**Background**
We make moulded and electromechanical components for garden-tool brands. Several of them want a robotic lawn mower for private gardens: one that mows unattended inside a buried boundary wire and returns to its dock. Their customers have lawns of up to 1,500 m², with walls and beds along the edges, and they resent trimming by hand afterwards.

**Goals**
- Mow 1,500 m² every two days, working twelve hours a day.
- Cut at least 200 mm wide, at 30 to 60 mm height, set by hand without tools.
- On one side, cut to within 60 mm of the mower's own flank.
- Climb 30% slopes.
- Run 100 minutes on a charge at an average draw of 55 W, and recharge within 150 minutes.
- Notice obstacles before touching them where possible, and react to a touch on the nose, tail or flanks.

**Constraints**
- 15,000 a year. It sells in the middle of the market, so cost matters, but not above safety or service life.
- The dock's garage admits 720 mm length, 490 mm width and 260 mm height. One person carries the mower: 14 kg at most.
- The existing dock supplies 21 V and 3 A at most to an 18 V battery. Its two contacts meet the mower's right flank 122 mm above the ground, 80 mm apart.
- The cutter turns at 2,800 rpm and stops within 2 s of a stop command or a lift.
- The height control withstands 5 N m by hand, the stop control a 200 N blow.
- Outdoor use in sun and rain, IP44, and the robotic mower safety standard EN 50636-2-107.
- We have a toolroom, presses, machining, plastics and rubber moulding, light-metal and zinc casting, welding, painting and electronics assembly. Regular suppliers cover motors, bearings, batteries, springs, forgings, extrusions and fasteners.

## Design

**What the lawn asks of the drive and battery**

I design for 12.1 kg. On a 30% slope gravity pulls back with 12.1 × 9.81 × 0.287 = 34 N. Rolling in grass, at an assumed coefficient of 0.15, adds 17 N. With wheels of 102.5 mm radius, that is 51 × 0.1025 / 2 = 2.6 N m per wheel. A 42 mm brushless planetary gearmotor gives 3 N m rated and 6 N m peak at 35 rpm, or 0.38 m/s.

The run needs 55 W × 1.67 h = 92 Wh. Ten 18650 cells, five in series and two in parallel, hold 18 V × 5.8 Ah = 104 Wh.

**Getting the blades close to a wall**

With a centred 200 mm cutter, a 60 mm uncut margin allows a body only 320 mm wide. Two gearmotors end to end, with their housings and wheels, need about 376 mm. So the cutter moves off centre, 62 mm to the right and 195 mm ahead of the axle. Its 220 mm circle ends at x = 172 mm and the side comb at 223.5 mm, which leaves 51.5 mm.

Two rear wheels drive and steer by their speed difference, and two casters carry the nose. A steered front wheel would need a differential at the rear and turn more widely at a wall. The blade guard, 118 mm in radius, clears the drive wheels by about 14 mm in plan and the swinging casters by about 30 mm.

**Blades that give way**

A fixed steel bar 200 × 18 × 2 mm weighs 56 g and stores about 8 J at 2,800 rpm. A swinging blade of 35 × 18 × 0.6 mm weighs 2.5 g, carries about 0.9 J and folds back from a stone. Three of them hang on shoulder screws under a ribbed PA6-GF30 disc. The blades are hardened 420 stainless steel, blanked and ground.

The 80 W motor drives the disc directly. Its 0.25 N m at 2,800 rpm is 73 W, so the 55 W average assumes light grass most of the time. A moulded guard moves with the motor, and its comb ends 8 mm below the blades at every height.

**Thirty millimetres of lift in a sealed body**

The motor stands in a cup that slides on two 8 mm rods, with an EPDM bellows closing the gap to the tub. A dial turns an acetal cam that lifts the cup by 30 mm in 270°, with a click every 5 mm. A leadscrew would hold itself but take many turns. The cam's 18° ramp does not hold reliably, so a sprung ball does. The 1.1 kg carrier turns the cam back with 11 N × 40 mm / 2π = 0.07 N m; the ball's 16 N at 16.5 mm radius holds about 0.26 N m.

A hand forcing 5 N m against the end stop loads the cup's finger with 5 / 0.0196 = 255 N. That is about 23 MPa where the finger leaves the cup's flange.

**A shell that feels a touch**

Sensing motor current alone would mean pushing an obstacle with the whole mower. A bumper bar at the front would miss the flanks. So the entire outer shell floats on four acetal posts, ±6 mm lengthwise, and swings ±0.8° about its left rear post. Only that post is guided closely, so heat cannot jam the shell.

Two preloaded springs centre it. Each has a rate of 1.8 N/mm and 6 mm of preload, so, friction apart, the shell moves at 21 N and reaches its end at 43 N. The wheels push with 6 / 0.1025 = 59 N at rated torque and 117 N at peak. Climbing a 30% slope takes 51 N of that, so there a touch on the nose calls on the peak torque. On a 30% slope the shell, about 2 kg, pulls with only 6 N, so it gives no false signal. Rubber columns would be cheaper, but they would shift under that weight.

A magnet in the shell moves over Hall sensors inside the sealed chassis. Two ultrasonic sensors, 193 mm above the ground, see larger obstacles first.

**Keeping water out**

The motors and control boards sit in a tub under a lid. The 3.5 mm silicone cord between them is squeezed to 2.7 mm, or 23%, by twelve screws outside the seal. O-rings and lip seals close the wheel drives; the cutter motor has an O-ring at its flange, but only a labyrinth round its hub. The stop button works two sensors by a magnet through the lid, so nothing passes through. One sensor is read by the controller; the other trips a latch that shorts the motor windings.

**Wheel knocks**

The wheel's middle is 66 mm outside the mounting face, too far to hang on a gearbox. A die-cast zinc housing puts a 6801 bearing 29 mm out. For a 300 N knock, five times half the weight on one wheel, the bearing sees 300 × 66 / 29 = 680 N. The 12 mm shaft bends there with 300 × 37 = 11 N m, or 65 MPa; its 10 mm hexagon, where it enters the wheel's hub, takes 300 × 24 = 7.2 N m, or about 70 MPa. The shaft is bonded into the bearing, so no pressing force reaches the gearbox.

**Materials and tooling at 15,000 a year**

This volume pays for injection moulds. Vacuum-formed covers would save tooling but not give the bosses and post seats.
- The tub, cup, guard and wheel rims are PA6-GF30 for stiffness; the lid is PC-ABS.
- The outer shell is ASA for sunlight.
- TPU treads are moulded over the rims.
- The axle housings and caster forks are zinc, cast close to shape, machined only at their fits and painted.
- The disc hub is turned aluminium.

The moulded parts get draft, rounded inside corners and ribs in place of thick walls. Motors, cells, bearings, sensors, O-rings, shaft seals, keypad and sealed connectors are bought.

**Leads that let the mower open**

One main board carries the controller and three motor bridges; small boards sit at the nose, the console and the shell's magnet. A folded 14-core ribbon lets the lid be raised to unplug it. The shell's leads end in sealed M8 and M12 plugs on the lid, with enough length to lift the shell 300 mm. The cutter's leads have slack for the lift.

**Assembly and service**

The tub takes the drives, casters, rods, bellows, cam, cup and cutter, then the boards. The prepared lid closes it, and the dial follows. The battery enters from below behind a six-screw hatch. Wheels come next, and the shell last, held by four shoulder screws from below. Blades change from below with a 3 mm key.

**Check against the brief**

- Size: met, 644 × 441 × 236 mm of 720 × 490 × 260 mm.
- Mass: met, 12.1 of 14 kg.
- Cutting width and height: met, 220 mm and 30 to 60 mm.
- Edge: met, 51.5 mm on the right.
- Slope: torque met, 2.6 of 3 N m; grip on wet grass to be tested.
- Run time: 104 / 55 = 1.9 h from a new, full pack. It is charged only to 4.15 V a cell, so 1.67 h isn't shown: the usable capacity, new and aged, has to be worked out; the 55 W average is to be tested.
- Charging: 5.8 Ah / 3 A = 116 minutes plus the final taper. The electronics share the 3 A: at their full 1 A it is 5.8 / 2 = 174 minutes, a miss against 150, so their draw in the dock must be capped; to be tested.
- Area: 0.38 m/s × 0.22 m gives about 300 m²/h, roughly two passes over 1,500 m² in two days. Two random passes would leave about e^-2 = 14% of the lawn uncut, so the controller steers the mower in parallel lanes by its wheel encoders and inertial sensor; their coverage, and their drift on wet grass, are to be tested.
- Dock: met, contact plates at 122 mm height and 80 mm spacing.
- Height control: met by calculation at 5 N m, 23 MPa against about 100 MPa for moist PA6-GF30.
- Stop control: at full travel its rim rests on the lid; 200 N to be tested.
- Cutter speed: met, 2,800 rpm. Stopping within 2 s: to be tested after a stop command or a lift at the nose; missed after a lift at the tail alone, where the drive wheels can rise 388 × 0.287 = 111 mm from level ground before the tilt passes that of a 30% slope.
- Obstacles: nose and front flanks met by the shell's travel. At the tail the shell ends 171 mm above the ground, and lower things meet the wheels or the tub: missed there; the rear band must reach down behind them. What the ultrasonic sensors see first is to be tested. Beside the drive wheels a side touch meets the bare wheel, or the fender above it, which has little or no lever about the left rear post: missed there. The fenders must reach down outside the wheels, and both rear posts must gain sideways travel against a centring spring, read by a second magnet and Hall sensors at the tail; the room beside the wheels has to be worked out.
- IP44, sunlight and EN 50636-2-107, including foot access under the skirt: to be tested.
- Volume: the processes suit 15,000 a year. Cost: not costed, which has to be done before release. Service life: not shown; at 12 / (1.67 + 2.5) = 2.9 charges a day, the pack's has to be worked out first.

There are two more weak spots, and both stay open. The shell does not rise, so a lift is sensed by the casters dropping 5 mm; a lift at the tail alone relies on the inertial sensor. That one must tolerate the 17° of a 30% slope, so the rear posts must also let the shell's tail rise and the Hall sensors there stop the cutter; the travel has to be worked out, and false stops on rough ground tested. The model below does not have the changes to the fenders, rear band and rear posts, which hold up its release. The cutter also sinks by its own weight, so packed grass could hold it up, above the height that the dial shows. The cam must get a second flank that draws the finger down; the model lacks that too.

design.py (build123d, millimetres) builds the pieces and their assembly, and ends with product, the parts list, where each made piece names the folder of its shop programs. Its other words: bodies: what moves as one, the first standing still; joins: how the copies of a body hold; joints: a tree, each at 0 in the pose drawn; stops: copies that meet at the end of a range; followers: pushed along until they touch; rolls: how it runs on the floor; springs: their two ends; cables: drawn only; order: each copy with the way it comes from, and how far; show: about six seconds of the product at work; along: threaded on before the wire is fixed; window: a spring in windows of both bodies; yearly: how many are made in a year; spec: the ratings, loads, sizes and flows of such a product; drives: what moves each axis. Part 1 of 3:

FILE: design.py
"""Robotic lawn mower: a floating shell on a sealed chassis, two driven wheels, two casters and an offset blade disc.

x points to the mower's right, y forward, z up; the origin lies on the ground under the middle of the rear axle.
"""
import math
from functools import cache
from itertools import accumulate

from build123d import *


SIDES = (-1, 1)  # left, right
CUT = Mode.SUBTRACT
STANDING = (Align.CENTER, Align.CENTER, Align.MIN)
DRAFT = 1  # on bosses, ribs and hidden walls
CORE_DRAFT = 0.6  # in bores
SHUT_DRAFT = 3.2  # where the halves of a mould shut on each other
COVE, THIN_COVE, ROOT_COVE = 2, 1.5, 1  # inside corners of mouldings: between walls, between 3 mm walls, at ribs and bosses

# Axes
AXLE_Z, WHEEL_X, WHEEL_W = 102.5, 156, 40  # WHEEL_X is the wheel's inner face
CASTER_X, CASTER_Y, CASTER_R, TRAIL = 95, 411, 45, 23
CUTTER = (62, 195)
DIAL = (0, 175)
CUT_HEIGHT, LIFT, DIAL_TURN = 60, 30, 270
FLOAT, SWING, STOP_TURN, CASTER_DROP = 6, 0.8, 4, 5  # the shell's travel and swing, the stop button's swing, the casters' drop

# The console, the rim of its opening and the rear deck all fall toward the nose
RAKE, CONSOLE_Z = 3, 219
DOME = (67, 194)

# Top cover. Each station, from nose to tail: the crease along the flank (x, y, z), then the edge of the roof (x, y, z)
COVER_WALL, FLANK_LEAN, ROOF_EDGE_R = 3, 0.15, 5
STATIONS = [
    (0, 502, 119, 0, 491, 145),
    (60, 499, 120, 52, 489, 146),
    (108, 483, 122, 91, 477, 153),
    (145, 452, 126, 120, 452, 167),
    (173, 402, 135, 143, 405, 188),
    (188, 340, 146, 153, 345, 204),
    (195, 272, 155, 157, 278, 214),
    (199, 205, 161, 156, 215, 219),
    (200, 168, 162, 150, 185, 220),
    (196, 146, 164, 141, 160, 221),
    (183, 128, 174, 130, 135, 222),
    (146, 88, 195, 116, 104, 223),
    (123, 60, 204, 106, 68, 224),
    (117, 20, 208, 104, 20, 225),
    (116, -30, 210, 103, -30, 227),
    (109, -68, 212, 96, -61, 228),
    (88, -97, 214, 78, -86, 229),
    (53, -110, 215, 50, -97, 230),
    (0, -112, 215, 0, -99, 230),
]
HIP = 8  # the last station of the flank
# The roof is a shallow valley: y, half width and height of its flat middle, rise of the sides over 100 mm
ROOF = [(-130, 62, 231, 1), (-40, 68, 227, 1), (50, 72, 223, 2), (140, 72, 219, 4), (220, 70, 214, 6), (290, 66, 205, 9),
        (350, 61, 191, 14), (400, 57, 177, 15), (440, 54, 164, 13), (480, 51, 148, 6), (520, 49, 128, 1)]
VALLEY_STEPS, VALLEY_BLEND = (-32, -12, 0, 12, 32, 80, 160), 5
TAIL_Z = 214.5  # the cover's lower edge over the axle
WAIST_EDGE = [(148, 176, 14), (135, 182, 0), (89, 206, 40), (72, 210.7, 0)]  # y, z, radius
LEFT_EDGE = [(530, 103, 0), (450, 104, 0), (326, 110, 22), (292, 70.5, 16), (160, 72, 21), (153, 173, 16)]
RIGHT_EDGE = [(530, 103, 0), (450, 104, 0), (400, 106, 20), (375, 134, 20), (260, 150, 200), (155, 153, 8), (153, 173, 16)]
OPENING = [(-66, -60, 34), (66, -60, 34), (66, 251, 5), (-78, 251, 34), (-78, 132, 30), (-66, 112, 30)]
RIM_DROP, RIM_FLARE = 2, 1.1  # the rim ends under the console's plane, and opens by three quarters of this a mm
DOME_OPENING_R, BROW_R, BROW_Z, BROW_RAKE = 73, 85, 223.5, 5
COVER_SCREWS = [(40, 474, 132), (159, 332, 175.5), (162, 205, 175.5), (92, 20, 214), (40, -87, 219.5)]  # x, y, foot of the boss
SHELL_MAGNET = (0, 275, 186)

# Sensor pods, drawn for the right one
POD = [(76, 305, 18), (128, 305, 18), (128, 408, 12), (68, 411, 13), (68, 354, 8), (76, 342, 8)]
POD_POCKET = [(75, 304, 19), (129, 304, 19), (129, 446, 5), (58, 446, 5), (62, 355, 9), (75, 341, 7)]
POD_FLOOR, POD_TOP, POD_WALL = 170, 213, 2.5
POD_PLATE = [(90, 328, 3), (112, 328, 3), (112, 401, 3), (84, 400, 3), (90, 380, 3)]
POD_GROOVES = (361, 371, 381, 391)
POD_SCREWS, POD_SEAT = [(106, 330), (82, 371)], 184
SONAR, SONAR_SEAT, SONAR_L = (98, 193, 408), 18, 22  # x, z, y of the transducer's face
POD_LEAD, POD_LEAD_D, POD_GATE = (102, 352), 16, (102, 307)

# Bumper frame
FRAME_WALL, FRAME_INSET = 3.5, 3.8
SKIRT_Z, LIP_Z = 48, 65
LIP = [(0, 521, 74), (62, 518, 74), (114, 498, 74), (157, 461, 75), (189, 405, 77), (206, 342, 81), (214, 272, 86), (217, 205, 92), (217, 168, 95)]  # x, y, top of the flare
CHEEK = [  # the facets ahead of the wheel: foot, crease, top
    ((207, 146), (181, 143, 172), (136, 156, 220)),
    ((204, 121), (190, 119, 149), (119, 118, 220)),
    ((200, 96), (186, 96, 128), (111, 98, 220)),
    ((112, 50), (110, 50, 203), (98, 56, 220)),
]
ARCH_EDGE = [(99.4, 30), (101.4, 67), (120.6, 99.5), (120.9, 114), (118.8, 143.5)]  # y, z; each stretch leans away from the half of the mould that forms it
WHEEL_BAY = [(235, -160), (193, 119.4)]  # its outline at the height of the arch's top corner
DECK = [(95, 209), (160, 175.5, 12), (345, 175.5, 12), (440, 132, 12), (540, 132)]  # y, z, radius
DECK_WINDOW = [(80, -76, 40), (80, 80, 20), (147, 140, 20), (147, 398, 30), (110, 461, 25), (42, 461, 3), (34, 447.5, 3)]  # its tongue meets the tub in a collision
BAND = [(115, -117, 58), (115, 66, 5)]
BAND_Z, BAND_CHAMFER, BAND_DRAFT = 171, 11, 4
SIGNS, SIGN_PITCH, SIGN_Z = 9, 16, 191
FENDER_R, FENDER_CREASE = 130, 134.5
FENDER = [(90, -125, 1), (156, -125, 1), (202, -76, 6), (202, 14, 12), (192, 34, 12), (192, 135, 1), (90, 135, 1)]
POSTS, POST_H, SPIGOT = [(126, -62), (162, 275)], 34.4, 11
POST_SCREW, POST_WASHERS = (8, 40, 11), [(16, 1.6), (25, 1.5)]  # ISO 7379: shoulder, its length, thread's length; rear and front washers
POST_INSERT, POST_KEY, SPRING_OFFSET = (8, 12.7, 10, 1), (2.4, 2.5), 38  # hole, length, flange and its thickness
FLOAT_SPRING = dict(wire=0.9, outer=8, active_coils=9, free_length=32, fitted_length=26)
CONTACTS, CONTACT_X, CONTACT_Z, CONTACT_HOLES = (200, 280), 206, 122, (-8, 8)
COMB_SCREWS = [(208, 130), (206, 240), (190, 368), (73, 506.5)]
COMB_REAR, COMB_PITCH, COMB_W = 96, 14, 6.5
CONTACT_PLATE, CONTACT_SPACER = (28, 18, 0.8), 4.5

# Thread-forming screws: pilot holes by size
PILOT = {2.9: 2.3, 3.5: 2.8, 4.2: 3.35}
SCREW_SEAL = (6.4, 0.75)  # counterbore for an O-ring 4 x 1 round a screw
LUG_T, LUG_REACH, LUG_H = 0.8, 7.5, 7  # angled ring terminals

# Chassis tub
TUB_WALL, TUB_DRAFT, SEAM_Z, TONGUE_Z = 4, 1.5, 132, 142.3
TUB = [(98, -96, 32), (98, 112, 14), (141, 146, 16), (141, 392, 40), (110, 437, 25)]
TAIL_FLOOR, DEEP_FLOOR, MID_FLOOR, NOSE_FLOOR = 102, 70, 88, 106
UNDERSIDE = [(-110, TAIL_FLOOR), (-30.5, TAIL_FLOOR, 2), (-29.5, DEEP_FLOOR, 5), (73.2, DEEP_FLOOR, 1), (73.6, MID_FLOOR, 2),
             (320, MID_FLOOR, 6), (328, NOSE_FLOOR, 3), (450, NOSE_FLOOR), (450, 160), (-110, 160)]
SUMP, SUMP_Z = (-66, -64, 32.4), 66
FINS, FIN_Z = (-52.5, -17.5, 17.5, 52.5), 82
EAR_Z, EAR_L, EAR_T, EAR_REACH, EAR_R, SIDE_FIN = 110, 35, 3.5, 12.5, 10, -116
SHELF, SHELF_WEBS = [(139, 251.5), (179, 251.5, 4), (179, 298, 20), (173, 332.5, 4), (139, 332.5)], [(254.5, 175), (295.5, 175), (329.5, 169)]  # under a front post; y and reach of its webs
GUARD_FINS, GUARD_Z = (-64, -80), 56
BUMP_RIBS, BUMP_Y = (-24, -12, 0, 12, 24), 442.1
LID_SCREWS = [(101.6, -86.3, 148), (108, 52, 180), (151, 172, 180), (151, 240, 180), (151, 355, 180), (55, 447, 270)]  # x, y, way to the wall
DRIVE_X, DRIVE_BORE, DRIVE_SCREW_R = 110, 42.4, 31
TOWER_BORE, TOWER_TOP, BUSH_SCREW_X = 15.7, 139, 24.5
BAY, BAY_SIZE, BAY_TOP = (0, 47.5), (134, 43.8), 139.2
HATCH_SCREWS = [(x, BAY[1] + y) for x, y in ((-75, -14), (75, -14), (-75, 14), (75, 14), (0, -28.8), (0, 28.8))]
GASKET, GASKET_T = (141.4, 49.2), 3
BATTERY_LEAD, GROMMET = (56, 58), (16, 12.5, 19)  # hole, bore and flange: an XT30 plug passes
RODS, ROD_Z, ROD_L = [(CUTTER[0], CUTTER[1] + way * 49) for way in SIDES], 95, 115
ROD_SEAT, ROD_DRILL = 7.95, 7.7
COLLAR_D, COLLAR_Z, CUFF_Z = 72, 100, 93.6  # the bellows' cuff ends over the collar's root
BULKHEADS, LOOM_FENCES, LOOM_Z = (100, 292), (-51, -24.3), 134

# Chassis lid and console
LID_WALL, BAND_TOP, GROOVE_Z, LID_TOP, LID_STEP_Y, LID_NOSE = 4, 148, 145, 182, 293, 153
CONSOLE_TOP = CONSOLE_Z - 1.5
DOME_R, DOME_Z, PLINTH_R, PLINTH_Z = 65, 223.5, 48, 213
PANEL, PANEL_T = [(55, -49, 26), (55, 120, 14)], 3
STOP = [(50, -45, 22), (50, 5, 6)]
STOP_H = 13.5
STOP_TRAY, STOP_MAGNET, DRAIN_Z = 3, (0, -18, 211.4), 207
STOP_PIVOT, STOP_BAR, STOP_ARM = (38, 212.7), 5, (26, 15, 2.2)  # y and z; the bar's diameter; x, width and ribs of each arm
STOP_KEEPERS, STOP_SPRINGS, STOP_SEAT = [(side * STOP_ARM[0], 13) for side in SIDES], [(side * STOP_ARM[0], -30) for side in SIDES], 206.8
STOP_SPRING = dict(wire=0.9, outer=10, active_coils=8, free_length=30, fitted_length=25.6)
DISPLAY, DISPLAY_Y, WINDOW = (65, 29), 83, (73, 37, 1)
KEYPAD, KEYPAD_T, TAIL_SLOT = [(50, 9, 2), (50, 115, 10)], 0.6, (-30, 55)
KEYS = [(-26, 24, 24, 13), (-37, 44, 14, 11), (-17, 44, 11, 9), (1, 46, 11, 9), (8, 29, 9, 9), (22, 21, 9, 8), (22, 38, 9, 8), (36, 29, 9, 9), (36, 48, 14, 11)]
RAIN_PINS, RAIN_SEAT, RAIN_BOSS = [(-34, 229), (-14, 233)], 0.9, 9
SONAR_SOCKETS, CHARGER_SOCKET, VENT = [(-22, 345), (22, 345)], (14, 315), (-36, 315)
M8_PLUG, M12_PLUG = (10, 22, 22), (15, 32, 31)  # angled plugs of IEC 61076-2: diameter, height over the lid, reach

# Boards: size, centre, height of the underside, screws
BOARD_T = 1.6
MAIN_BOARD, MAIN_AT, MAIN_SCREWS, MAIN_TONGUE = (150, 126), (0, -11, 151), [(24, -68), (44, 46)], (76, 64)
MAIN_PLUGS = {"battery": (28, 46), "thermistor": (29, 57), "charger": (-32, 46), "console": (0, -56), "left sonar": (-35, -56), "right sonar": (-23, -56), "nose": (25, -56), "bump": (41, -56),
              **{f"{name} motor": (x - 4.2, 34) for name, x in (("left", -48), ("cutter", 0), ("right", 48))},
              **{f"{name} motor Hall": (x, -6) for name, x in (("left", -48), ("cutter", 0), ("right", 48))}}
DISPLAY_PLUGS = {"console": (0, 24), "keypad": (-42, 55), "rain": (-30, 111), "lcd": (0, 98)}
BUMP_PLUG, COIL_PLUG = (15, 275), (-24, 404)
DISPLAY_BOARD, DISPLAY_AT, DISPLAY_SCREWS = (96, 108), (0, 62, 199), [(43, 15), (43, 110)]
DISPLAY_TONGUE = (32, -28)  # width, and how far back it reaches under the stop button
BUMP_BOARD, BUMP_AT, BUMP_SCREWS = (56, 26), (0, 275, 168), [(23, 275)]
COIL_BOARD, COIL_AT, COIL_SCREWS = (166, 36), (0, 404, 124), [(40, 404)]

# Drive wheels; z runs outward from the inner face
TREAD_R, TOOTH_H, TEETH, RIM_R, FACE_R = 93, 9.5, 24, 87, 82.5
SPOKES, SPOKE_TURN, TREAD_TURN = 5, {-1: 9, 1: 42}, {-1: 6, 1: 0}
HEX, HUB_Z = 10, (-4, 14)
HOOK_R, HOOK_W, HOOKS = 76, 13, 4
COVER_R, COVER_FOOT, WHEEL_COVER_WALL = 82.2, 24, 2.2
BARB = (COVER_R - WHEEL_COVER_WALL - 0.2, COVER_FOOT + 2.05)  # radius and height of the edge that catches the cover
GEARMOTOR_D, GEARMOTOR_L, GEARMOTOR_PCD, SHAFT_D = 42, 96, 35, 11.98  # the shaft is 12 f6, and slides into its bearing
HOUSING_T, HOUSING_BEARING, HOUSING_SEAT = 4, 26.5, 20.99

# Casters
CASTER_W, CASTER_SCREW_R, FORK_W, FORK_T = 28, 24, 39, 3.8
CASTER_BEARING = (22, 7, 4)  # 608: outside, width, and its distance from the wheel's middle
FORK_Z, PIN_D, PIN_L, PIN_GROOVE, STEM_BORE, BUSH_BORE = 91, 7.98, 43, FORK_W + 0.5, 7.95, 8.1
BUSH_Z = (NOSE_FLOOR - 3, FORK_Z + PIN_GROOVE - CASTER_DROP)

# Cutter, at its highest setting
CUT_WIDTH, BLADES, BLADE, BLADE_R, DISC_R = 220, 3, (35, 18, 0.6), 85, 95
DISC_Z, HUB_FLANGE_Z, HUB_SCREW_R = CUT_HEIGHT + 2, CUT_HEIGHT + 8, 14
BLADE_BEVEL, BLADE_HOLE, BLADE_WASHER = 20, 6.3, 0.8
BLADE_SCREW = (4, 0.7, 7, 3, 2.2)  # thread, pitch, length, key, depth of the socket
HUB = dict(pilot=16, flange=40, boss=16, below=3, thick=5, high=11, bore=8.04, flat=3.52, chamfer=0.5)
CUP_Z, CUP_TOP, CUP_R, SLEEVE_Z, SLEEVE_BORE, FINGER_Z = 82, 162, 29.8, (146, 198), 8.2, 156
ROD_FOOT = SLEEVE_Z[0] - LIFT  # the top of the rods' bosses
MOTOR_D, MOTOR_L, MOTOR_PCD = 52, 64, 36
SHIELD_R, SHIELD_T, SHIELD_TEETH, SHIELD_Z = 118, 3, 48, CUT_HEIGHT - 8
CAM_Z, CAM_R, CAM_TOP, CAM_HEX, DETENT_R, SETTINGS = 119, 21, 224, 13, 16.5, 7
CAM_SHOULDER, CAM_PLAY, DIAL_SEAL_Z = 199.7, 0.6, 208.2
DETENT_SPRING, BALL_Z = dict(wire=0.7, outer=5.6, active_coils=14, free_length=36, fitted_length=23.4), 117.05
DIAL_R, DIAL_BASE, DIAL_TOP, DIAL_LUGS, RING = 44, PLINTH_Z + 0.6, 233, 7, (39, 54, 1.5)

# Battery: five cells in series, two in parallel
CELL_PITCH, CELL_L, CELL_POCKET, PACK_X = 20, 65, 18.6, -11
CELL_RING = (11, 18, 0.2)  # bore, outside, thickness: it lies between the can's rim and the strip on the plus end of an 18650 cell
HOLDER, HOLDER_LIP, HOLDER_DEPTH = (101.8, 41.8), 1.9, 14
STRIP_T, STRIP_W, TAB, INSULATOR_T = 0.3, 29, (18, 14.5), 0.5  # a terminal's tab: width, and reach from its cells
PACK_PLUG = (4.2, -4.9, 6)  # from the foot of the protection board


# ---------------------------------------------------------------- Shapes and features that many pieces use

def slope(degrees):
    return math.tan(math.radians(degrees))


def polar(radius, degrees, about=(0, 0)):
    return about[0] + radius * math.cos(math.radians(degrees)), about[1] + radius * math.sin(math.radians(degrees))


def pairs(points):
    """Each point on the left and on the right."""
    return [(side * x, *rest) for x, *rest in points for side in SIDES]


def both(half):
    """A symmetric outline from its right half, given from back to front."""
    return [*half, *((-x, *rest) for x, *rest in reversed(half))]


def handed(corners, side):
    return [(side * x, *rest) for x, *rest in corners[::side]]


def oblong(width, length, radius, x=0, y=0):
    return [(x + i * width / 2, y + j * length / 2, radius) for i, j in ((-1, -1), (1, -1), (1, 1), (-1, 1))]


def outline(corners, grow=0.0, least=0.4):
    """A face from anticlockwise corners (x, y, radius), moved outward by grow. A rounded corner keeps the least radius."""
    points, bends = [Vector(*c[:2]) for c in corners], []
    for k, corner in enumerate(corners):
        a, b = (points[k] - points[k - 1]).normalized(), (points[(k + 1) % len(points)] - points[k]).normalized()
        hand, half = math.copysign(1, a.cross(b).Z), math.acos(max(-1, min(1, a.dot(b)))) / 2
        out = Vector(a.Y + b.Y, -a.X - b.X).normalized()
        point = points[k] + out * (grow / math.cos(half))
        radius = max(corner[2] + hand * grow, least) if corner[2:] and corner[2] else 0
        leg, sag = radius * math.tan(half), radius * (1 / math.cos(half) - 1)
        bends.append((point - a * leg, point - out * (hand * sag), point + b * leg))
    edges = []
    for before, bend in zip(bends[-1:] + bends, bends):
        edges.append(Edge.make_line(before[2], bend[0]))
        if (bend[0] - bend[2]).length > 1e-6:
            edges.append(Edge.make_three_point_arc(*bend))
    return Face(Wire(edges))


def disc(x, y, radius):
    return Pos(x, y) * Face(Wire.make_circle(radius))


def raked(z, degrees=RAKE, y=0):
    """A level that is z high at y and falls toward the nose."""
    return Pos(0, 0, z + y * slope(degrees)) * Rot(-degrees, 0, 0)


def tier(shape, *levels, mode=Mode.ADD):
    """Lofts an outline, or a circle (x, y, radius), through levels (height or place, growth)."""
    grown = (lambda g: disc(shape[0], shape[1], shape[2] + g)) if isinstance(shape, tuple) else (lambda g: outline(shape, g))
    return loft([(at if isinstance(at, Location) else Pos(0, 0, at)) * grown(g) for at, g in levels], ruled=True, mode=mode)


def drafted(shape, z0, z1, grow=0.0, draft=DRAFT, mode=Mode.ADD):
    """An outline that has its size at z0 and tapers toward z1."""
    return tier(shape, (z0, grow), (z1, grow - abs(z1 - z0) * slope(draft)), mode=mode)


def pegs(points, d, z0, z1, draft=DRAFT, mode=Mode.ADD, on=Plane.XY):
    """Bosses, or cored holes: d across at z0, tapering toward z1. A point may bring its own z0 and z1."""
    cones = []
    for x, y, *own in points:
        a, b = own or (z0, z1)
        base = Plane(on.from_local_coords((x, y, a)), on.x_dir, on.z_dir * math.copysign(1, b - a))
        cones.append(Solid.make_cone(d / 2, d / 2 - abs(b - a) * slope(draft), abs(b - a), base) if draft else Solid.make_cylinder(d / 2, abs(b - a), base))
    add(cones, mode=mode)


def holes(points, d, z0, z1, draft=CORE_DRAFT, on=Plane.XY):
    pegs(points, d, z0, z1, draft, CUT, on)


def tubes(points, d, bore, z0, z1, mode=Mode.ADD):
    """Bosses with their pilot holes, thinnest at the free end z0."""
    with BuildPart(mode=Mode.PRIVATE) as bosses:
        pegs(points, d, z0, z1, -CORE_DRAFT)
        holes(points, bore, z0, z1, 0.5)
    add(bosses.part, mode=mode)


def rib(a, b, tip=2.0):
    """The outline of a rib from a to b, for drafted()."""
    way = (Vector(*b) - Vector(*a)).normalized()
    across = Vector(-way.Y, way.X) * (tip / 2)
    return [tuple(p)[:2] for p in (Vector(*a) - across, Vector(*b) - across, Vector(*b) + across, Vector(*a) + across)]


def ribs(lines, root, z0, z1, draft=DRAFT, mode=Mode.ADD):
    """Straight ribs that stand on z0."""
    add([drafted(rib(a, b, root), z0, z1, 0, draft, Mode.PRIVATE) for a, b in lines], mode=mode)


def across(profile, x0, x1, mode=Mode.ADD, grow=0.0, least=0.4):
    """A profile (y, z, radius) drawn from x0 to x1."""
    return extrude(Plane.YZ.offset(x0) * outline(profile, grow, least), x1 - x0, dir=(1, 0, 0), mode=mode)


def turned(profile, mode=Mode.ADD, at=(0, 0)):
    """A profile (radius, z, corner radius) revolved about an upright axis."""
    return revolve(Pos(*at) * (Plane.XZ * outline(profile)), Axis((*at, 0), (0, 0, 1)), mode=mode)


def is_corner(edge, faces, inside):
    """Whether two faces meet at the edge in a sharp inside corner, or in an outside one."""
    a, b = (face.normal_at(edge @ 0.5) for face in faces)
    return a.get_angle(b) > 30 and (a.cross(b).dot(edge % 0.5) < 0) == inside


def cove(piece, radius, where=lambda point: True, inside=True, select=Select.LAST):
    """Rounds the inside corners that the last feature made. On a room, which is cut from its piece later, these are the outside corners."""
    made, sides = set(piece.edges(select)), {}
    for face in piece.part.faces():
        for edge in face.edges():
            if edge in made:
                sides.setdefault(edge, []).append(face)
    fillet([edge for edge, faces in sides.items() if len(faces) == 2 and is_corner(edge, faces, inside) and where(edge @ 0.5)], radius)


def outward(points):
    """Level unit normals along a right half that runs from nose to tail."""
    flat = [Vector(-points[1].X, points[1].Y), *(Vector(p.X, p.Y) for p in points), Vector(-points[-2].X, points[-2].Y)]
    ways = [(b - a).normalized() + (c - b).normalized() for a, b, c in zip(flat, flat[1:], flat[2:])]
    return [Vector(-w.Y, w.X).normalized() for w in ways]


def reach(a, b, z):
    """Where the line from a through b is z high."""
    return a + (b - a) * ((z - a.Z) / (b.Z - a.Z))


def rail(points, smooth):
    """A closed symmetric line: a spline through the first points of its right half, then straight pieces."""
    steps = [0, *accumulate(math.dist(a[:3], b[:3]) for a, b in zip(STATIONS, STATIONS[1:smooth]))]
    first = Vector(points[1].X / steps[1], 0, 0)
    last = (points[smooth - 1] - points[smooth - 2]) / (steps[-1] - steps[-2])
    last = Vector(last.X, 0, 0) if smooth == len(points) else last
    right = [Edge.make_spline(points[:smooth], [first, last], parameters=steps, scale=False)]
    right += [Edge.make_line(a, b) for a, b in zip(points[smooth - 1:], points[smooth:])]
    return Wire([*right, *(edge.mirror(Plane.YZ) for edge in reversed(right))])


def hull(rails, smooth):
    return Solid.make_loft([rail(points, smooth) for points in rails], ruled=True)


# ---------------------------------------------------------------- Floating shell

def flank_rails(inset):
    """Foot, crease and top of the cover's sides, moved in by inset."""
    crease, edge = [Vector(*s[:3]) for s in STATIONS], [Vector(*s[3:]) for s in STATIONS]
    normals = outward(crease)
    sunk = [n * -inset + Vector(0, 0, -0.45 * inset) for n in normals]
    crease, edge = ([p + s for p, s in zip(points, sunk)] for points in (crease, edge))
    leans = [FLANK_LEAN if k <= HIP + 1 else FLANK_LEAN / 2 for k in range(len(crease))]
    foot = [reach(p, p + n * lean - Vector(0, 0, 1), 56 - inset) for p, n, lean in zip(crease, normals, leans)]
    return foot, crease, [reach(a, b, 240) for a, b in zip(crease, edge)]


def roof(inset):
    """All that lies under the roof."""
    sections = []
    for k, (y, half, z, rise) in enumerate(ROOF):
        a, b = ROOF[max(k - 1, 0)], ROOF[min(k + 1, len(ROOF) - 1)]
        z -= inset * math.hypot(1, (b[2] - a[2]) / (b[0] - a[0]))
        right = [(half + d, y, z + rise / 200 * (d + math.hypot(d, VALLEY_BLEND))) for d in VALLEY_STEPS]
        line = Edge.make_spline(both(right[::-1]), parameters=[x for x, in both([(-60 - d,) for d in VALLEY_STEPS[::-1]])])
        sections.append(Wire([line, *Wire.make_polygon([line @ 1, (-half - 160, y, 20), (half + 160, y, 20), line @ 0], close=False).edges()]))
    return Solid.make_loft(sections)


@cache
def cover_body(inset=0):
    """The cover as one solid; with its wall as inset, the room inside it."""
    rim = CONSOLE_Z - RIM_DROP
    with BuildPart() as body:
        add(hull(flank_rails(inset), len(STATIONS)))
        add(roof(inset), mode=Mode.INTERSECT)
        shoulder = [e for e in body.edges() if e.length > 60 and all((e @ t).Z > 140 and on_roof_edge(e @ t) for t in (0.1, 0.5, 0.9))]
        fillet(shoulder, ROOF_EDGE_R - inset)
        # the brow round the motor dome
        with BuildPart() as brow:
            tier((*DOME, BROW_R - 0.6 * inset), (raked(BROW_Z - 32, BROW_RAKE, DOME[1]), 15 - 0.5 * inset), (raked(BROW_Z - inset, BROW_RAKE, DOME[1]), 0))
            if inset:
                fillet(brow.faces().sort_by(Axis.Z)[-1].edges(), THIN_COVE)
        if not inset:
            cove(body, THIN_COVE)
        # the sloping rim of the console's opening
        tier(OPENING, (raked(rim - inset), 0.5 * inset), (raked(rim + 24 - inset), 0.5 * inset + 24 * RIM_FLARE * 0.75), mode=CUT)
        if inset:
            cove(body, THIN_COVE, lambda p: math.dist((p.X, p.Y), DOME) > BROW_R + 5, False)
        tier((*DOME, DOME_OPENING_R + inset), (raked(rim - 1 - inset), 0), (raked(rim + 26), 5), mode=CUT)
        if inset:
            cove(body, THIN_COVE, lambda p: p.X > DOME[0] + 20, False)
        for side in SIDES:
            with BuildPart(mode=CUT) as pocket:
                tier(handed(POD_POCKET, side), (POD_FLOOR - inset, inset), (230, inset + 1))
                fillet(pocket.edges().group_by(Axis.Z)[0], ROOT_COVE + inset / 2)
            if inset:
                cove(body, ROOT_COVE, lambda p: p.Y > 290 and p.Z > POD_FLOOR + 2, False)
    return body.part


def on_roof_edge(point):
    edge = [Vector(*s[3:]) for s in STATIONS]
    spot = Vector(abs(point.X), point.Y, point.Z)
    return min((a + (b - a) * max(0, min(1, (spot - a).dot(b - a) / (b - a).length ** 2)) - spot).length for a, b in zip(edge, edge[1:])) < 6


def under_edge(edge):
    """The side profile of all that lies below and behind the cover's lower edge."""
    return [(-140, 20), (530, 20), *edge, *WAIST_EDGE[2:], (-140, TAIL_Z + 140 * slope(RAKE))]


@cache
def cover_void():
    """All that the core takes out of the cover's body."""
    rim, (x, y, z) = CONSOLE_Z - RIM_DROP, SHELL_MAGNET
    with BuildPart() as void:
        add(cover_body(COVER_WALL))
        across(under_edge(LEFT_EDGE), -260, 1)
        across(under_edge(RIGHT_EDGE), 1, 260)
        with BuildPart():
            tier(OPENING, (raked(rim - 12), 1.2), (raked(rim + 3), 0.8))
            tier((*DOME, DOME_OPENING_R), (raked(rim - 12), 0.9), (raked(rim + 3), 0.5))
            pegs(pairs(POD_SCREWS), 8, POD_FLOOR - 4, POD_SEAT - COVER_WALL)
            pegs(pairs(POD_SCREWS), 4, POD_SEAT - 4, POD_SEAT + 1, 0)
            pegs(pairs([POD_LEAD]), POD_LEAD_D, POD_FLOOR - 4, POD_FLOOR + 1, 0)
        with BuildPart(mode=CUT):
            tubes([(x, y, z, z + (40 if z < 200 else 14)) for x, y, z in pairs(COVER_SCREWS)], 7.6, PILOT[3.5] + 0.1, 0, 0)
            tubes([(x, y)], 11.5, 6.5, z, z + 24)
            holes([(x, y)], 8.15, z, z + 4, 0)
    return void.part


@cache
def cover_outer():
    with BuildPart() as outer:
        add(cover_body())
        pegs(pairs(POD_SCREWS), 13.5, POD_FLOOR - 1, POD_SEAT)
        cove(outer, ROOT_COVE)
        back = SONAR[2] - SONAR_L - 1.1  # a rib backs each ultrasonic sensor
        ribs([((x - 6, back), (x + 6, back)) for x in (-SONAR[0], SONAR[0])], 2.2, POD_FLOOR - 1, SONAR[1] - 5.5)
        holes(pairs([POD_GATE]), 5, POD_FLOOR + 0.2, POD_FLOOR - 0.6, 30)  # room for the mark of each pod's gate
    return outer.part


def make_top_cover():
    with BuildPart() as cover:
        add(cover_outer())
        add(cover_void(), mode=CUT)
    return cover.part


def frame_rails(inset):
    """The frame's wall lies just inside the cover's, and ends in the facets ahead of the wheels."""
    rails = [points[:HIP + 1] for points in flank_rails(FRAME_INSET + inset)]
    for foot, crease, top in CHEEK:
        back = Vector(-1.15 * inset, 0, -0.45 * inset)
        crease = Vector(*crease) + back
        rails[0].append(Vector(foot[0] + back.X, foot[1], rails[0][0].Z))
        rails[1].append(crease)
        rails[2].append(reach(crease, Vector(*top) + back, 240))
    return [[*points, Vector(0, points[-1].Y, points[-1].Z)] for points in rails]


def skirt_rails(inset):
    """The bumper's lip, and the flare that leads from it up to the wall."""
    foot, crease, _ = frame_rails(0)
    lip = [*LIP, (217, 148, 96), (217, 123, 98), (217, 94, 100)]
    points = [Vector(x, y, LIP_Z) for x, y, _ in lip]
    normals = [*outward(points)[:HIP + 1], *[Vector(1, 0)] * 3]
    flare = [reach(a, b, z) for a, b, (_, _, z) in zip(foot, crease, lip)]
    sunk = [n * -inset + Vector(0, 0, -0.6 * inset) for n in normals]
    rails = [[p + s + n * 0.7 - Vector(0, 0, 27 + 0.4 * inset) for p, s, n in zip(points, sunk, normals)],
             [p + s for p, s in zip(points, sunk)],
             [reach(p + s, f + s, 103) for p, f, s in zip(points, flare, sunk)]]
    return [[*r, Vector(0, r[-1].Y, r[-1].Z)] for r in rails]


def fender_rings(side, inset):
    """Circles along the axle through which a fender is lofted: x, y, z, radius."""
    rings = [(115 + 0.5 * inset, -9, 100, 115), (FENDER_CREASE + 0.8 * inset, 0, AXLE_Z, FENDER_R), (230, 0, AXLE_Z + 0.2, FENDER_R - 2.2)]
    return [Face(Wire.make_circle(r - inset * (1.05 if k == 0 else 1), Plane((side * x, y, z), (0, 0, -1), (1, 0, 0)))) for k, (x, y, z, r) in enumerate(rings)]


@cache
def frame_body(inset=0):
    """The frame as one solid; with its wall as inset, the room inside it."""
    deck = TAIL_Z - 0.5
    with BuildPart() as skirt:
        add(hull(skirt_rails(inset), HIP + 1))
        if inset:
            cove(skirt, COVE, lambda p: p.Y > 170 and abs(p.Z - LIP_Z) < 3, False)
        across([(154, 120), (159.3, 71.2, 21), (292.3, 69.7, 16), (336, 120)], -240, -180, CUT, inset)  # the cover's left flank lies in here
        if inset:
            cove(skirt, THIN_COVE, lambda p: p.X < -190 and p.Z < 100, False)
    with BuildPart() as body:
        add(hull(frame_rails(inset), HIP + 1))
        across([(-140, deck + 140 * slope(RAKE)), *DECK, (540, 260), (-140, 260)], -240, 240, CUT, inset)
        if inset:
            cove(body, COVE, lambda p: p.Y > 60, False)
        add(skirt.part)
        if not inset:
            cove(body, COVE, lambda p: p.Y > 170)
        # rear band
        lean = slope(BAND_DRAFT)
        with BuildPart() as band:  # inside, its front corners are rounded more widely
            tier(both([BAND[0], (*BAND[1][:2], BAND[1][2] + 3 * inset)]), (raked(30 - inset), 170 * lean - inset), (raked(deck - BAND_CHAMFER - 0.4 * inset), -inset), (raked(deck - 0.2 - inset), -8 - 0.6 * inset))
            if inset:
                cove(band, COVE, lambda p: p.Z > 200, False)
        # pads for the charging contacts
        for y in CONTACTS:
            with BuildPart() as pad:
                tier(oblong(30, 40, 5, CONTACT_X - 15, y), *((CONTACT_Z + z, -z * slope(DRAFT) - inset) for z in (-52 - inset, 14 - inset)))
                if inset:
                    cove(pad, ROOT_COVE, lambda p: p.Z > CONTACT_Z, False)
            if not inset:
                cove(body, ROOT_COVE, lambda p: p.Z > 100)
    return body.part


@cache
def fender_body(side, inset=0):
    with BuildPart() as fender:
        rings = fender_rings(side, inset)
        loft(rings, ruled=True)
        if inset:
            cove(fender, COVE, lambda p: 130 < abs(p.X) < 145, False)
        extrude(rings[0], 30, dir=(-side, 0, 0))
        tier(oblong(48, 230, 0, side * 90, 60), (-30, 0.5 * inset - 4), (250, 0.5 * inset + 0.8), mode=CUT)
        if inset:
            tier(both(BAND), (100, -0.6), (202, 0.9), (235, 5.4), mode=CUT)  # the wall between fender and rear deck
            across([(-150, -40), (150, -40), (150, 143.5), (-150, 143.5)], -240, 240, CUT)
        else:
            tier(handed(FENDER, side), (124, 1.2), (240, -1), mode=Mode.INTERSECT)
    return fender.part


def wheel_bay(foot, top):
    """The room for the wheels behind the skirt. Its sides lean, so that the halves of the mould can shut on them."""
    with BuildPart() as bay:
        tier(both(WHEEL_BAY), *((z, (ARCH_EDGE[-1][1] - z) * slope(SHUT_DRAFT)) for z in (foot, top)))
    return bay.part


def post_gussets():
    return [((x, y - 28), (x, y + 28)) for x, y in pairs(POSTS[1:])]


@cache
def frame_outer():
    with BuildPart() as outer:
        add(frame_body())
        add([fender_body(side) for side in SIDES])
        cove(outer, ROOT_COVE, lambda p: abs(p.Y) < 20 and 200 < p.Z < 210)
        cove(outer, ROOT_COVE, lambda p: 60 < p.Y < 125 and p.Z > ARCH_EDGE[-1][1] and abs(p.X) > 120, select=Select.ALL)
        with BuildPart():
            pegs(pairs(POSTS[1:]), 14.5, 174, 183.5)
            ribs(post_gussets(), 2.4, 174, 181.5)
        cove(outer, ROOT_COVE)
        with BuildPart():
            add(band_signs())
            pegs([(x, y, z - 4, z) for x, y, z in pairs(COVER_SCREWS[3:])], 10, 0, 0)
    return outer.part


@cache
def frame_void():
    """All that the core takes out of the frame's body."""
    with BuildPart() as void:
        add(frame_body(FRAME_WALL))
        add([fender_body(side, FRAME_WALL) for side in SIDES])
        across([(20, 30), *ARCH_EDGE, (60, 190), (20, 190)], -240, 240)
        add(wheel_bay(ARCH_EDGE[1][1], ARCH_EDGE[-1][1]))
        across([(-60, 20), (540, 20), (540, SKIRT_Z), (60, SKIRT_Z), (60, 189.5), (-54, 189.5), (-60, 150)], -250, 250)
        notch = [(250, 20), (250, 172.5), (134, 172.5), (119, 177), (99, 177), (92, BAND_Z)]
        extrude(Plane.XZ.offset(50) * outline(both(notch)), 110)
        tier(both(DECK_WINDOW), (100, 1.2), (240, -1.2))
        tier(oblong(196, 60, 5, 0, 60), (100, 1), (raked(TAIL_Z - 0.6 - FRAME_WALL), 0))
        # seats of the four posts, and of the cover's and the comb's screws
        top = SEAM_Z + POST_H
        with BuildPart(mode=CUT):
            pegs(pairs(POSTS[1:]), 14, top, 173, -DRAFT)
            ribs(post_gussets(), 2.4, 173, top + 0.5)
        cove(void, ROOT_COVE, lambda p: p.Z > 171, False)
        with BuildPart(mode=CUT):
            tubes(pairs(POSTS[:1]), 14, POST_INSERT[0] - 0.1, top, 222)
            ribs([((x, y - 9), (x, y - 5.5)) for x, y in pairs(POSTS[1:])], POST_KEY[0] - 0.3, top + 1, top - POST_KEY[1])  # keys each front post
            pegs([(x, y, z - 4, z + 1) for x, y, z in pairs(COVER_SCREWS)], 10, 0, 0, -DRAFT)
            tubes(COMB_SCREWS, 7.1, PILOT[3.5] + 0.1, SKIRT_Z, 84)
        with BuildPart():
            pegs(pairs(POSTS), POST_INSERT[0], top - 1, top + POST_INSERT[1] + 1.3, 0)
            pegs(pairs(POSTS), POST_INSERT[2] + 0.1, top - 1, top + POST_INSERT[3], 0)
            pegs([(x, y, z - 5, z + 2) for x, y, z in pairs(COVER_SCREWS)], 4.1, 0, 0, CORE_DRAFT)
            for y in CONTACTS:
                for v, d in zip(CONTACT_HOLES, (3.4, CONTACT_SPACER + 0.1)):
                    pegs([(v, 0)], d, -5, 1, 0, on=contact_face(y))
    return void.part


def band_signs():
    """The raised frames of the warning signs on the rear band."""
    top, lean = TAIL_Z - 0.5 - BAND_CHAMFER, slope(BAND_DRAFT)
    with BuildPart() as signs:
        with BuildSketch(Plane.XZ.offset(100)):
            with Locations((0, SIGN_Z)), GridLocations(SIGN_PITCH, 0, SIGNS, 1):
                Rectangle(13.5, 18)
                Rectangle(11, 15.5, mode=CUT)
        extrude(amount=25)
        tier(both(BAND), (raked(top - 40), 0.7 + 40 * lean), (raked(top), 0.7), mode=Mode.INTERSECT)
    return signs.part


def contact_face(y):
    return Plane((CONTACT_X, y, CONTACT_Z), (0, 1, 0), (1, 0, slope(DRAFT)))


def make_bumper_frame():
    with BuildPart() as frame:
        add(frame_outer())
        add(frame_void(), mode=CUT)
    return frame.part


def pod_levels(inset):
    """The pod leans in and rounds over toward its top, while its face stays nearly upright."""
    levels = [(POD_FLOOR - POD_TOP, 0, 1, 1), (-9, 3.6, 0.25, 1), (-4, 5.2, 0.6, 0.8), (-1.2, 7.6, 0.9, 0.5), (0, 11, 1, 0.2)]
    return [(Pos(0, 0.6 * lean, POD_TOP + z - down * inset), -lean - inward * inset) for z, lean, down, inward in levels]


def sensor_pod(side):
    with BuildPart() as pod:
        tier(handed(POD, side), *pod_levels(0))
        with BuildPart(mode=CUT):
            ribs([((side * 55, y), (side * 135, y)) for y in POD_GROOVES], 2.5, POD_TOP + 1, POD_FLOOR + 2, CORE_DRAFT)
            tier(handed(POD, side), *pod_levels(0.7), mode=CUT)
        tier(handed(POD_PLATE, side), (POD_TOP - 1, 1), (POD_TOP + 1.5, 0))
        tier(handed(POD, side), *pod_levels(POD_WALL), mode=CUT)
        screws = [(side * x, y) for x, y in POD_SCREWS]
        tubes(screws, 7.2, PILOT[3.5] + 0.1, POD_SEAT, POD_TOP - 2)
        holes([(0, 0)], SONAR_SEAT, -8, 8, 0, sonar_face(side))
    return pod.part


def sonar_face(side):
    return Plane((side * SONAR[0], SONAR[2], SONAR[1]), (1, 0, 0), (0, 1, 0))


def make_left_pod():
    return sensor_pod(-1)


def make_right_pod():
    return sensor_pod(1)


def lip_line(offset):
    """The line of the bumper's lip on the right, moved out by offset, from near the nose to the comb's rear end."""
    points = [Vector(x, y) for x, y, _ in LIP]
    curve = rail([*(p + n * offset for p, n in zip(points, [*outward(points)[:HIP], Vector(1, 0)])), Vector(0, LIP[-1][1])], HIP + 1).edges()
    curve = max((e for e in curve if e.center().X > 0), key=lambda e: e.length)
    curve = curve.trim(curve.param_at_point(points[1] + outward(points)[1] * offset), 1)
    return [curve, Edge.make_line(curve @ 1, (LIP[-1][0] + offset, COMB_REAR))]


def lip_strip(z, inner, outer):
    a, b = lip_line(inner), lip_line(outer)
    return Pos(0, 0, z) * Face(Wire([*a, Edge.make_line(a[1] @ 1, b[1] @ 1), *b[::-1], Edge.make_line(b[0] @ 0, a[0] @ 0)]))


def make_side_comb():
    """It lifts the grass ahead of the disc."""
    foot = SKIRT_Z - 3
    with BuildPart() as comb:
        loft([lip_strip(foot, -4.5, COMB_W), lip_strip(SKIRT_Z, -4.4, COMB_W - 0.04)], ruled=True)
        loft([lip_strip(SKIRT_Z, 1, 4.2), lip_strip(LIP_Z + 3, 1.3, 3.7)], ruled=True)
        line = Wire(lip_line(3))
        for t in (0, 1):  # draft on both ends
            tier(oblong(4, 44, 0), *((Plane(line @ t + Vector(0, 0, z), line % t, (0, 0, 1)).location * Pos(2.4 * t - 1.2, 0), g) for z, g in ((foot - 1, 0), (LIP_Z + 4, 0.6))), mode=CUT)
        for screw_at in map(Vector, COMB_SCREWS):  # a tab for each screw
            way = (line.distance_to_with_closest_points(screw_at)[1] - screw_at)
            drafted([(x, y, 4.4) for x, y in rib(screw_at - way.normalized() * 4.5, screw_at + way, 9)], foot, SKIRT_Z)
        spots = [(line @ t, line % t) for t in (COMB_PITCH * (k + 0.5) / line.length for k in range(int(line.length / COMB_PITCH)))]
        places = [Plane(p, Vector(-way.Y, way.X), (0, 0, 1)).location for p, way in spots]
        add([loft([at * Pos(0, 0, z) * outline(oblong(w, t, 0, x)) for z, w, t, x in ((SKIRT_Z, 3.2, 2.6, 1.6), (LIP_Z + 1, 1.6, 1.8, 0.8))], mode=Mode.PRIVATE) for at in places if at.position.Y > 380])
        add([loft([at * Pos(0, 0, z) * outline(oblong(w, t, 0, x)) for z, w, t, x in ((foot, 6, 2.8, 0), (foot - 7, 2, 2, 1.5))], mode=Mode.PRIVATE) for at in places if at.position.Y <= 380])
        holes(COMB_SCREWS, 4, foot, SKIRT_Z, 0)
    return comb.part


def make_charging_contact():
    with BuildPart() as contact:
        with BuildSketch():
            RectangleRounded(*CONTACT_PLATE[:2], 3)
            with Locations(*[(v, 0) for v in CONTACT_HOLES]):
                Circle(1.7, mode=CUT)
        extrude(amount=CONTACT_PLATE[2])
    return contact.part


def make_sonar():
    with BuildPart() as sonar:
        Cylinder(7.75, 10, align=(Align.CENTER, Align.CENTER, Align.MAX))
        with Locations((0, 2, 6 - SONAR_L)):
            Box(26, 22, 12)
    return sonar.part


def make_sensor_sleeve():
    """It holds the transducer, and keeps its ringing out of the pod."""
    with BuildPart() as sleeve:
        turned([(7.6, -10), (10.5, -10), (10.5, -4.5), (SONAR_SEAT / 2 + 0.2, -4.5), (SONAR_SEAT / 2 + 0.2, 0), (8.8, 0.6), (7.6, 0.6)])
    return sleeve.part


def side_float():
    """How far the shell's swing about its left rear post takes the front posts to each side."""
    return (POSTS[1][1] - POSTS[0][1]) * slope(SWING)


def spring_seat(x, y, grow=0, play=0):
    return oblong(FLOAT_SPRING["outer"] + 0.4 + 2 * (grow + play), FLOAT_SPRING["fitted_length"] + 0.1 + 2 * grow, 0.4 + grow, x, y)


def shell_post(shoe):
    """It slides on an ear of the tub, with its spigot in the ear's opening. A shoe lies over the centring spring, and lets it pass sideways."""
    spigot, play = POST_H + POST_WASHERS[shoe][1] - POST_SCREW[1], side_float() + 0.6
    with BuildPart() as post:
        turned([(0, spigot), (SPIGOT / 2 - 0.4, spigot), (SPIGOT / 2 - 0.03, spigot + 0.5), (SPIGOT / 2, 0), (9.5, 0), (9.47, 3), (7.2, 3), (6.8, POST_H), (0, POST_H)])
        if shoe:
            drafted([(-11.5, -15, 8), (11.5, -15, 8), (11.5, SPRING_OFFSET), (-11.5, SPRING_OFFSET)], 0, 2.8)
            drafted(spring_seat(0, SPRING_OFFSET, 2.6, play), 0, 6.8)
            ribs([((0, 6), (0, SPRING_OFFSET - 14))], 2.2, 2.5, 6.5)
            drafted(spring_seat(0, SPRING_OFFSET, 0, play), 0, 4.2, draft=CORE_DRAFT, mode=CUT)
            ribs([((0, -9), (0, -3))], POST_KEY[0] + 1.6, POST_H, POST_H - POST_KEY[1] - 0.5, 15, CUT)
        holes([(0, 0)], POST_SCREW[0] + 0.2, spigot, POST_H, -0.5)
    return post.part


def make_rear_post():
    return shell_post(False)


def make_front_post():
    return shell_post(True)


# ---------------------------------------------------------------- Chassis

def lugs():
    return [(side * x, y, way if side > 0 else 180 - way) for x, y, way in LID_SCREWS for side in SIDES]


def at_lugs(piece, mode=Mode.ADD):
    with Locations(*[Pos(x, y) * Rot(0, 0, way) for x, y, way in lugs()]):
        add(piece, mode=mode)


def screw_ears(far):
    """The ears of the lid's screws outside the seam."""
    at_lugs(drafted([(-5, -4.2, 4.4), (12, -8), (12, 8), (-5, 4.2, 4.4)], SEAM_Z, far, mode=Mode.PRIVATE))


def ear_pockets(top, foot, wall):
    """They leave each ear tied to the wall by two webs."""
    at_lugs(drafted([(3.9, -3.6, 0.8), (wall, -2.7 - 0.23 * wall, 0.8), (wall, 2.7 + 0.23 * wall, 0.8), (3.9, 3.6, 0.8)], foot, top - 2.5, mode=Mode.PRIVATE), CUT)


def drive_face(side):
    """The face that a drive unit is screwed to: x up, z outward."""
    return Plane((side * DRIVE_X, 0, AXLE_Z), (0, 0, 1), (side, 0, 0))


def ring_of(radius, count, start=0):
    return [polar(radius, start + k * 360 / count) for k in range(count)]


def tub_body(inset=0.0):
    with BuildPart() as body:
        drop = SEAM_Z - 60
        tier(both(TUB), (60, -inset - drop * slope(TUB_DRAFT)), (SEAM_Z + bool(inset), -inset))
        across(UNDERSIDE, -160, 160, Mode.INTERSECT, -inset, COVE + 1 if inset else 1)
        drafted((*SUMP[:2], SUMP[2] - 1.05 * inset), SEAM_Z, SUMP_Z + inset, 0, TUB_DRAFT)
        if inset:
            cove(body, COVE, lambda p: p.Z < SEAM_Z - 1, False, Select.ALL)
        else:
            fillet(body.edges().group_by(Axis.Z)[0], 4.5)
    return body.part


def bay_outline():
    return oblong(*BAY_SIZE, 4, *BAY)


def float_springs():
    return pairs([(POSTS[1][0], POSTS[1][1] + SPRING_OFFSET)])


def bush_screws():
    return pairs([(CASTER_X + way * BUSH_SCREW_X, CASTER_Y) for way in SIDES])

def tub_outer():
    """The tub as one solid, with its tongue, ears, fins and drive flanges."""
    under_seam = lambda p: p.Z < SEAM_Z - 0.1
    with BuildPart() as tub:
        add(tub_body())
        tier(both(TUB), (SEAM_Z, 0), (TONGUE_Z, -0.2))
        drafted(oblong(*MAIN_BOARD, 0, *MAIN_AT[:2]), TONGUE_Z, MAIN_AT[2] + BOARD_T)  # the main board's towers are left standing from this block
        with BuildPart():
            ribs([((x, -95), (x, -28)) for x in FINS], 3.2, TAIL_FLOOR + 1, FIN_Z)
            across([(-94.4, FIN_Z + 0.1, 3), (-20, FIN_Z + 0.1), (-20, TAIL_FLOOR + 2), (-94.9, TAIL_FLOOR + 2)], -60, 60, Mode.INTERSECT)
        cove(tub, ROOT_COVE, lambda p: p.Y > -94 and under_seam(p))
        # skids beside the blade shield, with noses that ride over the grass
        add([loft([Pos(0, 0, z) * outline([(*corner, t / 2 - 0.2) for corner in rib((x, rear), (x, nose), t)]) for z, rear, nose, t in ((MID_FLOOR + 1, 150, 312, 3.2), (GUARD_Z, 152, 280, 2.2))], mode=Mode.PRIVATE) for x in GUARD_FINS])
        cove(tub, THIN_COVE, lambda p: p.Y > 0)
        with BuildPart():
            for face in map(drive_face, SIDES):
                tier((0, 0, 25), (face.location, 0), (face.offset(-16).location, 0.2))
                pegs(ring_of(DRIVE_SCREW_R, 4, 45), 8.4, 0, -16, -CORE_DRAFT, on=face)
                for a in range(45, 360, 90):
                    tier(rib(polar(23, a), polar(29, a), 2.2), (face.location, 0), (face.offset(-16).location, 0.2))
        cove(tub, ROOT_COVE, lambda p: abs(p.Y) < 28)
        add([drafted(handed(SHELF, side), SEAM_Z, SEAM_Z - EAR_T, mode=Mode.PRIVATE) for side in SIDES])
        cove(tub, THIN_COVE, lambda p: p.Y > 100)
        with BuildPart():
            for side in SIDES:
                for y, tip in SHELF_WEBS:
                    loft([Pos(0, 0, z) * outline(rib((side * (SHELF[0][0] - 1), y), (side * x, y), t)) for z, x, t in ((SEAM_Z - 3, tip, 2.8), (EAR_Z - 2, SHELF[0][0] + 5, 2.1))])
        cove(tub, ROOT_COVE, lambda p: p.Y > 100)
        with BuildPart():
            for x, y in pairs(POSTS[:1]):
                ear = oblong(35 + EAR_REACH, EAR_L, EAR_R, math.copysign(abs(x) + EAR_REACH / 2 - 17.5, x), y)
                drafted(ear, SEAM_Z, EAR_Z)
                drafted(ear, EAR_Z, SEAM_Z - EAR_T, -3, mode=CUT)
        cove(tub, ROOT_COVE, lambda p: abs(p.Y - POSTS[0][1]) < EAR_L / 2 - 2.5 and p.Z > EAR_Z + 1 and under_seam(p))
        screw_ears(SEAM_Z - 15)
        cove(tub, ROOT_COVE, lambda p: p.Y > 30 and p.Z > SEAM_Z - 14)
        ear_pockets(SEAM_Z, SEAM_Z - 15, 9.8)
        with BuildPart():
            for x, y, way in lugs()[:2]:  # the webs of the two rear ears run down the wall
                place = Pos(x, y) * Rot(0, 0, way)
                add([loft([place * Pos(0, 0, z) * outline(rib(*((u, side * (3.9 + 0.225 * u)) for u in (start, 12.5)), t)) for z, start, t in ((SEAM_Z - 14.8, 2, 2), (TAIL_FLOOR + 2, 11, 1.5))], mode=Mode.PRIVATE) for side in SIDES])
            ribs([((SIDE_FIN, -71), (SIDE_FIN, -46))], 3.4, SEAM_Z, SUMP_Z, CORE_DRAFT)
            ribs([((x, TUB[-1][1] - 3), (x, BUMP_Y)) for x in BUMP_RIBS], 3.2, SEAM_Z, NOSE_FLOOR + 6)  # the shell's stop in a collision
            pegs(HATCH_SCREWS[-1:], 8, MID_FLOOR + 1, DEEP_FLOOR, CORE_DRAFT)
            for x, y in float_springs():
                drafted(spring_seat(x, y, 2.8), SEAM_Z, SEAM_Z - 7)
        cove(tub, ROOT_COVE, lambda p: p.Y > 430 and abs(p.X) < 30)
    return tub.part


def tub_holes():
    floor = MID_FLOOR + TUB_WALL
    with BuildPart() as cores:
        # only the left rear slot guides the shell; the front openings end its travel and its swing
        for (x, y), sideways, lengthwise in zip(pairs(POSTS), (0.25, 1.3, side_float(), side_float()), (FLOAT + 0.5, FLOAT + 0.5, FLOAT, FLOAT)):
            drafted(oblong(SPIGOT + 2 * sideways + 0.06, SPIGOT + 2 * lengthwise + 0.06, SPIGOT / 2, x, y), SEAM_Z, SEAM_Z - EAR_T - 0.1, draft=CORE_DRAFT)
        for x, y in float_springs():
            drafted(spring_seat(x, y), SEAM_Z, SEAM_Z - 4.2, draft=CORE_DRAFT)
        pegs([p[:2] for p in lugs()], PILOT[4.2] + 0.1, SEAM_Z, SEAM_Z - 16, 0.5)
        for face in map(drive_face, SIDES):
            pegs([(0, 0, -72, -60)], DRIVE_BORE - 0.2, 0, 0, 0, on=face)
            pegs([(0, 0)], DRIVE_BORE, -20, 0, -0.5, on=face)
            pegs(ring_of(DRIVE_SCREW_R, 4, 45), PILOT[3.5], 0, -12, 0.5, on=face)
        # the battery bay is open below; ribs locate the pack between the rooms for its leads
        with BuildPart() as bay:
            drafted(bay_outline(), DEEP_FLOOR, BAY_TOP, 0, CORE_DRAFT)
            cove(bay, THIN_COVE, lambda p: p.Z > BAY_TOP - 1, inside=False)
            ends = [PACK_X + way * (HOLDER[0] / 2 + 1.8) for way in SIDES]
            ribs([*(((ends[1], BAY[1] + way * 11.2), (ends[1], BAY[1] + way * 24)) for way in SIDES), ((ends[0] + 1.5, BAY[1]), (-BAY_SIZE[0] / 2 - 1, BAY[1]))], 3, BAY_TOP + 1, BAY_TOP - 18, 0.5, CUT)
        pegs([*HATCH_SCREWS[:-1], (*HATCH_SCREWS[-1], DEEP_FLOOR, MID_FLOOR + 1)], PILOT[3.5], DEEP_FLOOR, DEEP_FLOOR + 11, 0.5)
        pegs([BATTERY_LEAD], GROMMET[0], BAY_TOP - 1, BAY_TOP + 4, 0)
        pegs([*pairs([(*MAIN_SCREWS[0], TAIL_FLOOR, MAIN_AT[2] - 12)]), (*MAIN_AT[:2], DEEP_FLOOR, MAIN_AT[2] - 3)], 7.6, 0, 0, CORE_DRAFT)
        pegs([(x, y, at[2], at[2] - depth) for screws, at, depth in ((MAIN_SCREWS, MAIN_AT, 9), (COIL_SCREWS, COIL_AT, 14)) for x, y in pairs(screws)], PILOT[2.9], 0, 0, 0.5)
        for at in pairs([(CASTER_X, CASTER_Y)]):
            turned([(0, NOSE_FLOOR), (TOWER_BORE / 2, NOSE_FLOOR), (TOWER_BORE / 2 - (TOWER_TOP - NOSE_FLOOR) * slope(0.5), TOWER_TOP, THIN_COVE), (0, TOWER_TOP)], at=at)
        pegs(bush_screws(), PILOT[3.5], NOSE_FLOOR, NOSE_FLOOR + 12, 0.5)
        pegs([CUTTER], COLLAR_D - 6, MID_FLOOR, COLLAR_Z, CORE_DRAFT)
        for at in RODS:  # reamed seats, which end in the drill's cone
            turned([(0, floor), (2.75, floor), (2.8, ROD_Z - 0.65), (ROD_DRILL / 2, ROD_Z), (ROD_DRILL / 2, ROD_Z + 0.5), (ROD_SEAT / 2, ROD_Z + 0.5), (ROD_SEAT / 2, ROD_FOOT), (0, ROD_FOOT)], at=at)
        turned([(0, floor), (10.15 - (CAM_Z - floor) * slope(0.5), floor, THIN_COVE), (10.14, CAM_Z - 0.9), (11.05, CAM_Z), (0, CAM_Z)], at=DIAL)
        pegs([detent_at()], 6.35, CAM_Z, floor, 0.5)
    return cores.part


def tub_room():
    """The room inside the tub, less all that stands in it."""
    tail, deep, mid, nose = (z + TUB_WALL - 0.5 for z in (TAIL_FLOOR, DEEP_FLOOR, MID_FLOOR, NOSE_FLOOR))
    wall, towers, casters = TUB[2][0] - 3, pairs(MAIN_SCREWS[:1]), pairs([(CASTER_X, CASTER_Y)])
    room, (rear, front) = tub_body(TUB_WALL), BULKHEADS
    within = lambda p: p.Z < SEAM_Z - 0.1 and room.solid().is_inside(p, 0.01)
    with BuildPart() as core:
        add(room)
        tier(both(TUB), (SEAM_Z + 1, -TUB_WALL), (TONGUE_Z + 1, 0.4 - TUB_WALL), (LID_TOP, 0.4 - TUB_WALL))
        with BuildPart(mode=CUT):
            # two bulkheads round the cutter, the battery bay, and the caster towers, which are closed on top
            ribs([((-95.5, rear), (95.5, rear)), ((-wall, front), (wall, front))], 3.2, mid, SEAM_Z - 6, CORE_DRAFT)
            drafted(bay_outline(), deep, BAY_TOP + 3, 3, CORE_DRAFT)
            pegs(casters, TOWER_BORE + 6.6, nose, TOWER_TOP + 3, CORE_DRAFT)
            # the cutter's collar and guide rods, and the height cam's pivot
            pegs([CUTTER], COLLAR_D + 0.3, mid, COLLAR_Z)
            pegs(RODS, 14.5, mid, ROD_FOOT)
            pegs([DIAL], 26.5, mid, CAM_Z)
            # towers of the main board
            pegs(towers, 12, tail, MAIN_AT[2] - 9)
            pegs([MAIN_AT[:2]], 12, deep, MAIN_AT[2])
        cove(core, THIN_COVE, within, False)
        with BuildPart(mode=CUT):
            # a grid of ribs; two fences keep the loom off the height cam
            ribs([((-111, 160), (-111, front)), ((-81, rear), (-81, front))] + [((-wall, y), (LOOM_FENCES[1], y)) for y in (160, 193, 226, 259)], 2.8, mid, mid + 16)
            ribs([((LOOM_FENCES[0], rear), (LOOM_FENCES[0], front))], 3, mid, mid + 16, CORE_DRAFT)
            ribs([((x, 150), (x, 200)) for x in LOOM_FENCES], 3, mid, LOOM_Z + 5, CORE_DRAFT)
        cove(core, ROOT_COVE, within, False)
        with BuildPart(mode=CUT):
            ribs([((x, 333), (x, 434.5)) for x in (-62, -20, 20, 62)] + [((-wall, y), (wall, y)) for y in (340, 370)], 2.8, nose, nose + 5)
            ribs([((x, 370), (x, y)) for x, y in casters], 2.8, nose, nose + 10)
        cove(core, ROOT_COVE, lambda p: p.Y > 300 and within(p), False)
        with BuildPart(mode=CUT):
            ribs([((side * 44, -27.5), (side * 44, 25)) for side in SIDES], 2.8, deep, AXLE_Z - 10)  # cradles under the gearmotors
            pegs(pairs(COIL_SCREWS), 7.6, nose, COIL_AT[2])
            pegs(pairs(MAIN_SCREWS), 7, MAIN_AT[2] - 10, MAIN_AT[2])
        cove(core, ROOT_COVE, lambda p: abs(p.X) < 50 and (p.Z > SEAM_Z + 1 or within(p)), False)
        with BuildPart(mode=CUT):
            pegs(HATCH_SCREWS[:-1], 7.6, deep, DEEP_FLOOR + 14)
            ribs([((0.92 * x, y), (x, y)) for x, y in HATCH_SCREWS[:4]], 2.8, deep, DEEP_FLOOR + 13)
            ribs([(HATCH_SCREWS[4], (0, BAY[1] - BAY_SIZE[1] / 2 - 1))], 5, deep, DEEP_FLOOR + 13)
            pegs(bush_screws(), 7.6, nose, NOSE_FLOOR + 15)
            ribs([line for x, y in casters for line in (((x, y), (x, 434.5)), ((x - BUSH_SCREW_X, y), (x + BUSH_SCREW_X, y)))], 2.8, nose, nose + 10)
            pegs([detent_at()], 11.2, mid, CAM_Z - 0.5)
    return core.part


def make_chassis_tub():
    with BuildPart() as tub:
        add(tub_outer(), clean=False)
        add([tub_room(), tub_holes()], mode=CUT)
    return tub.part


def cam_way():
    """The direction from the dial to the cutter, in degrees."""
    return math.degrees(math.atan2(CUTTER[1] - DIAL[1], CUTTER[0] - DIAL[0]))


def detent_at():
    return polar(DETENT_R, cam_way() + 180, DIAL)


def console(z=0.0):
    """A level above the top of the console."""
    return raked(CONSOLE_TOP) * Pos(0, 0, z)
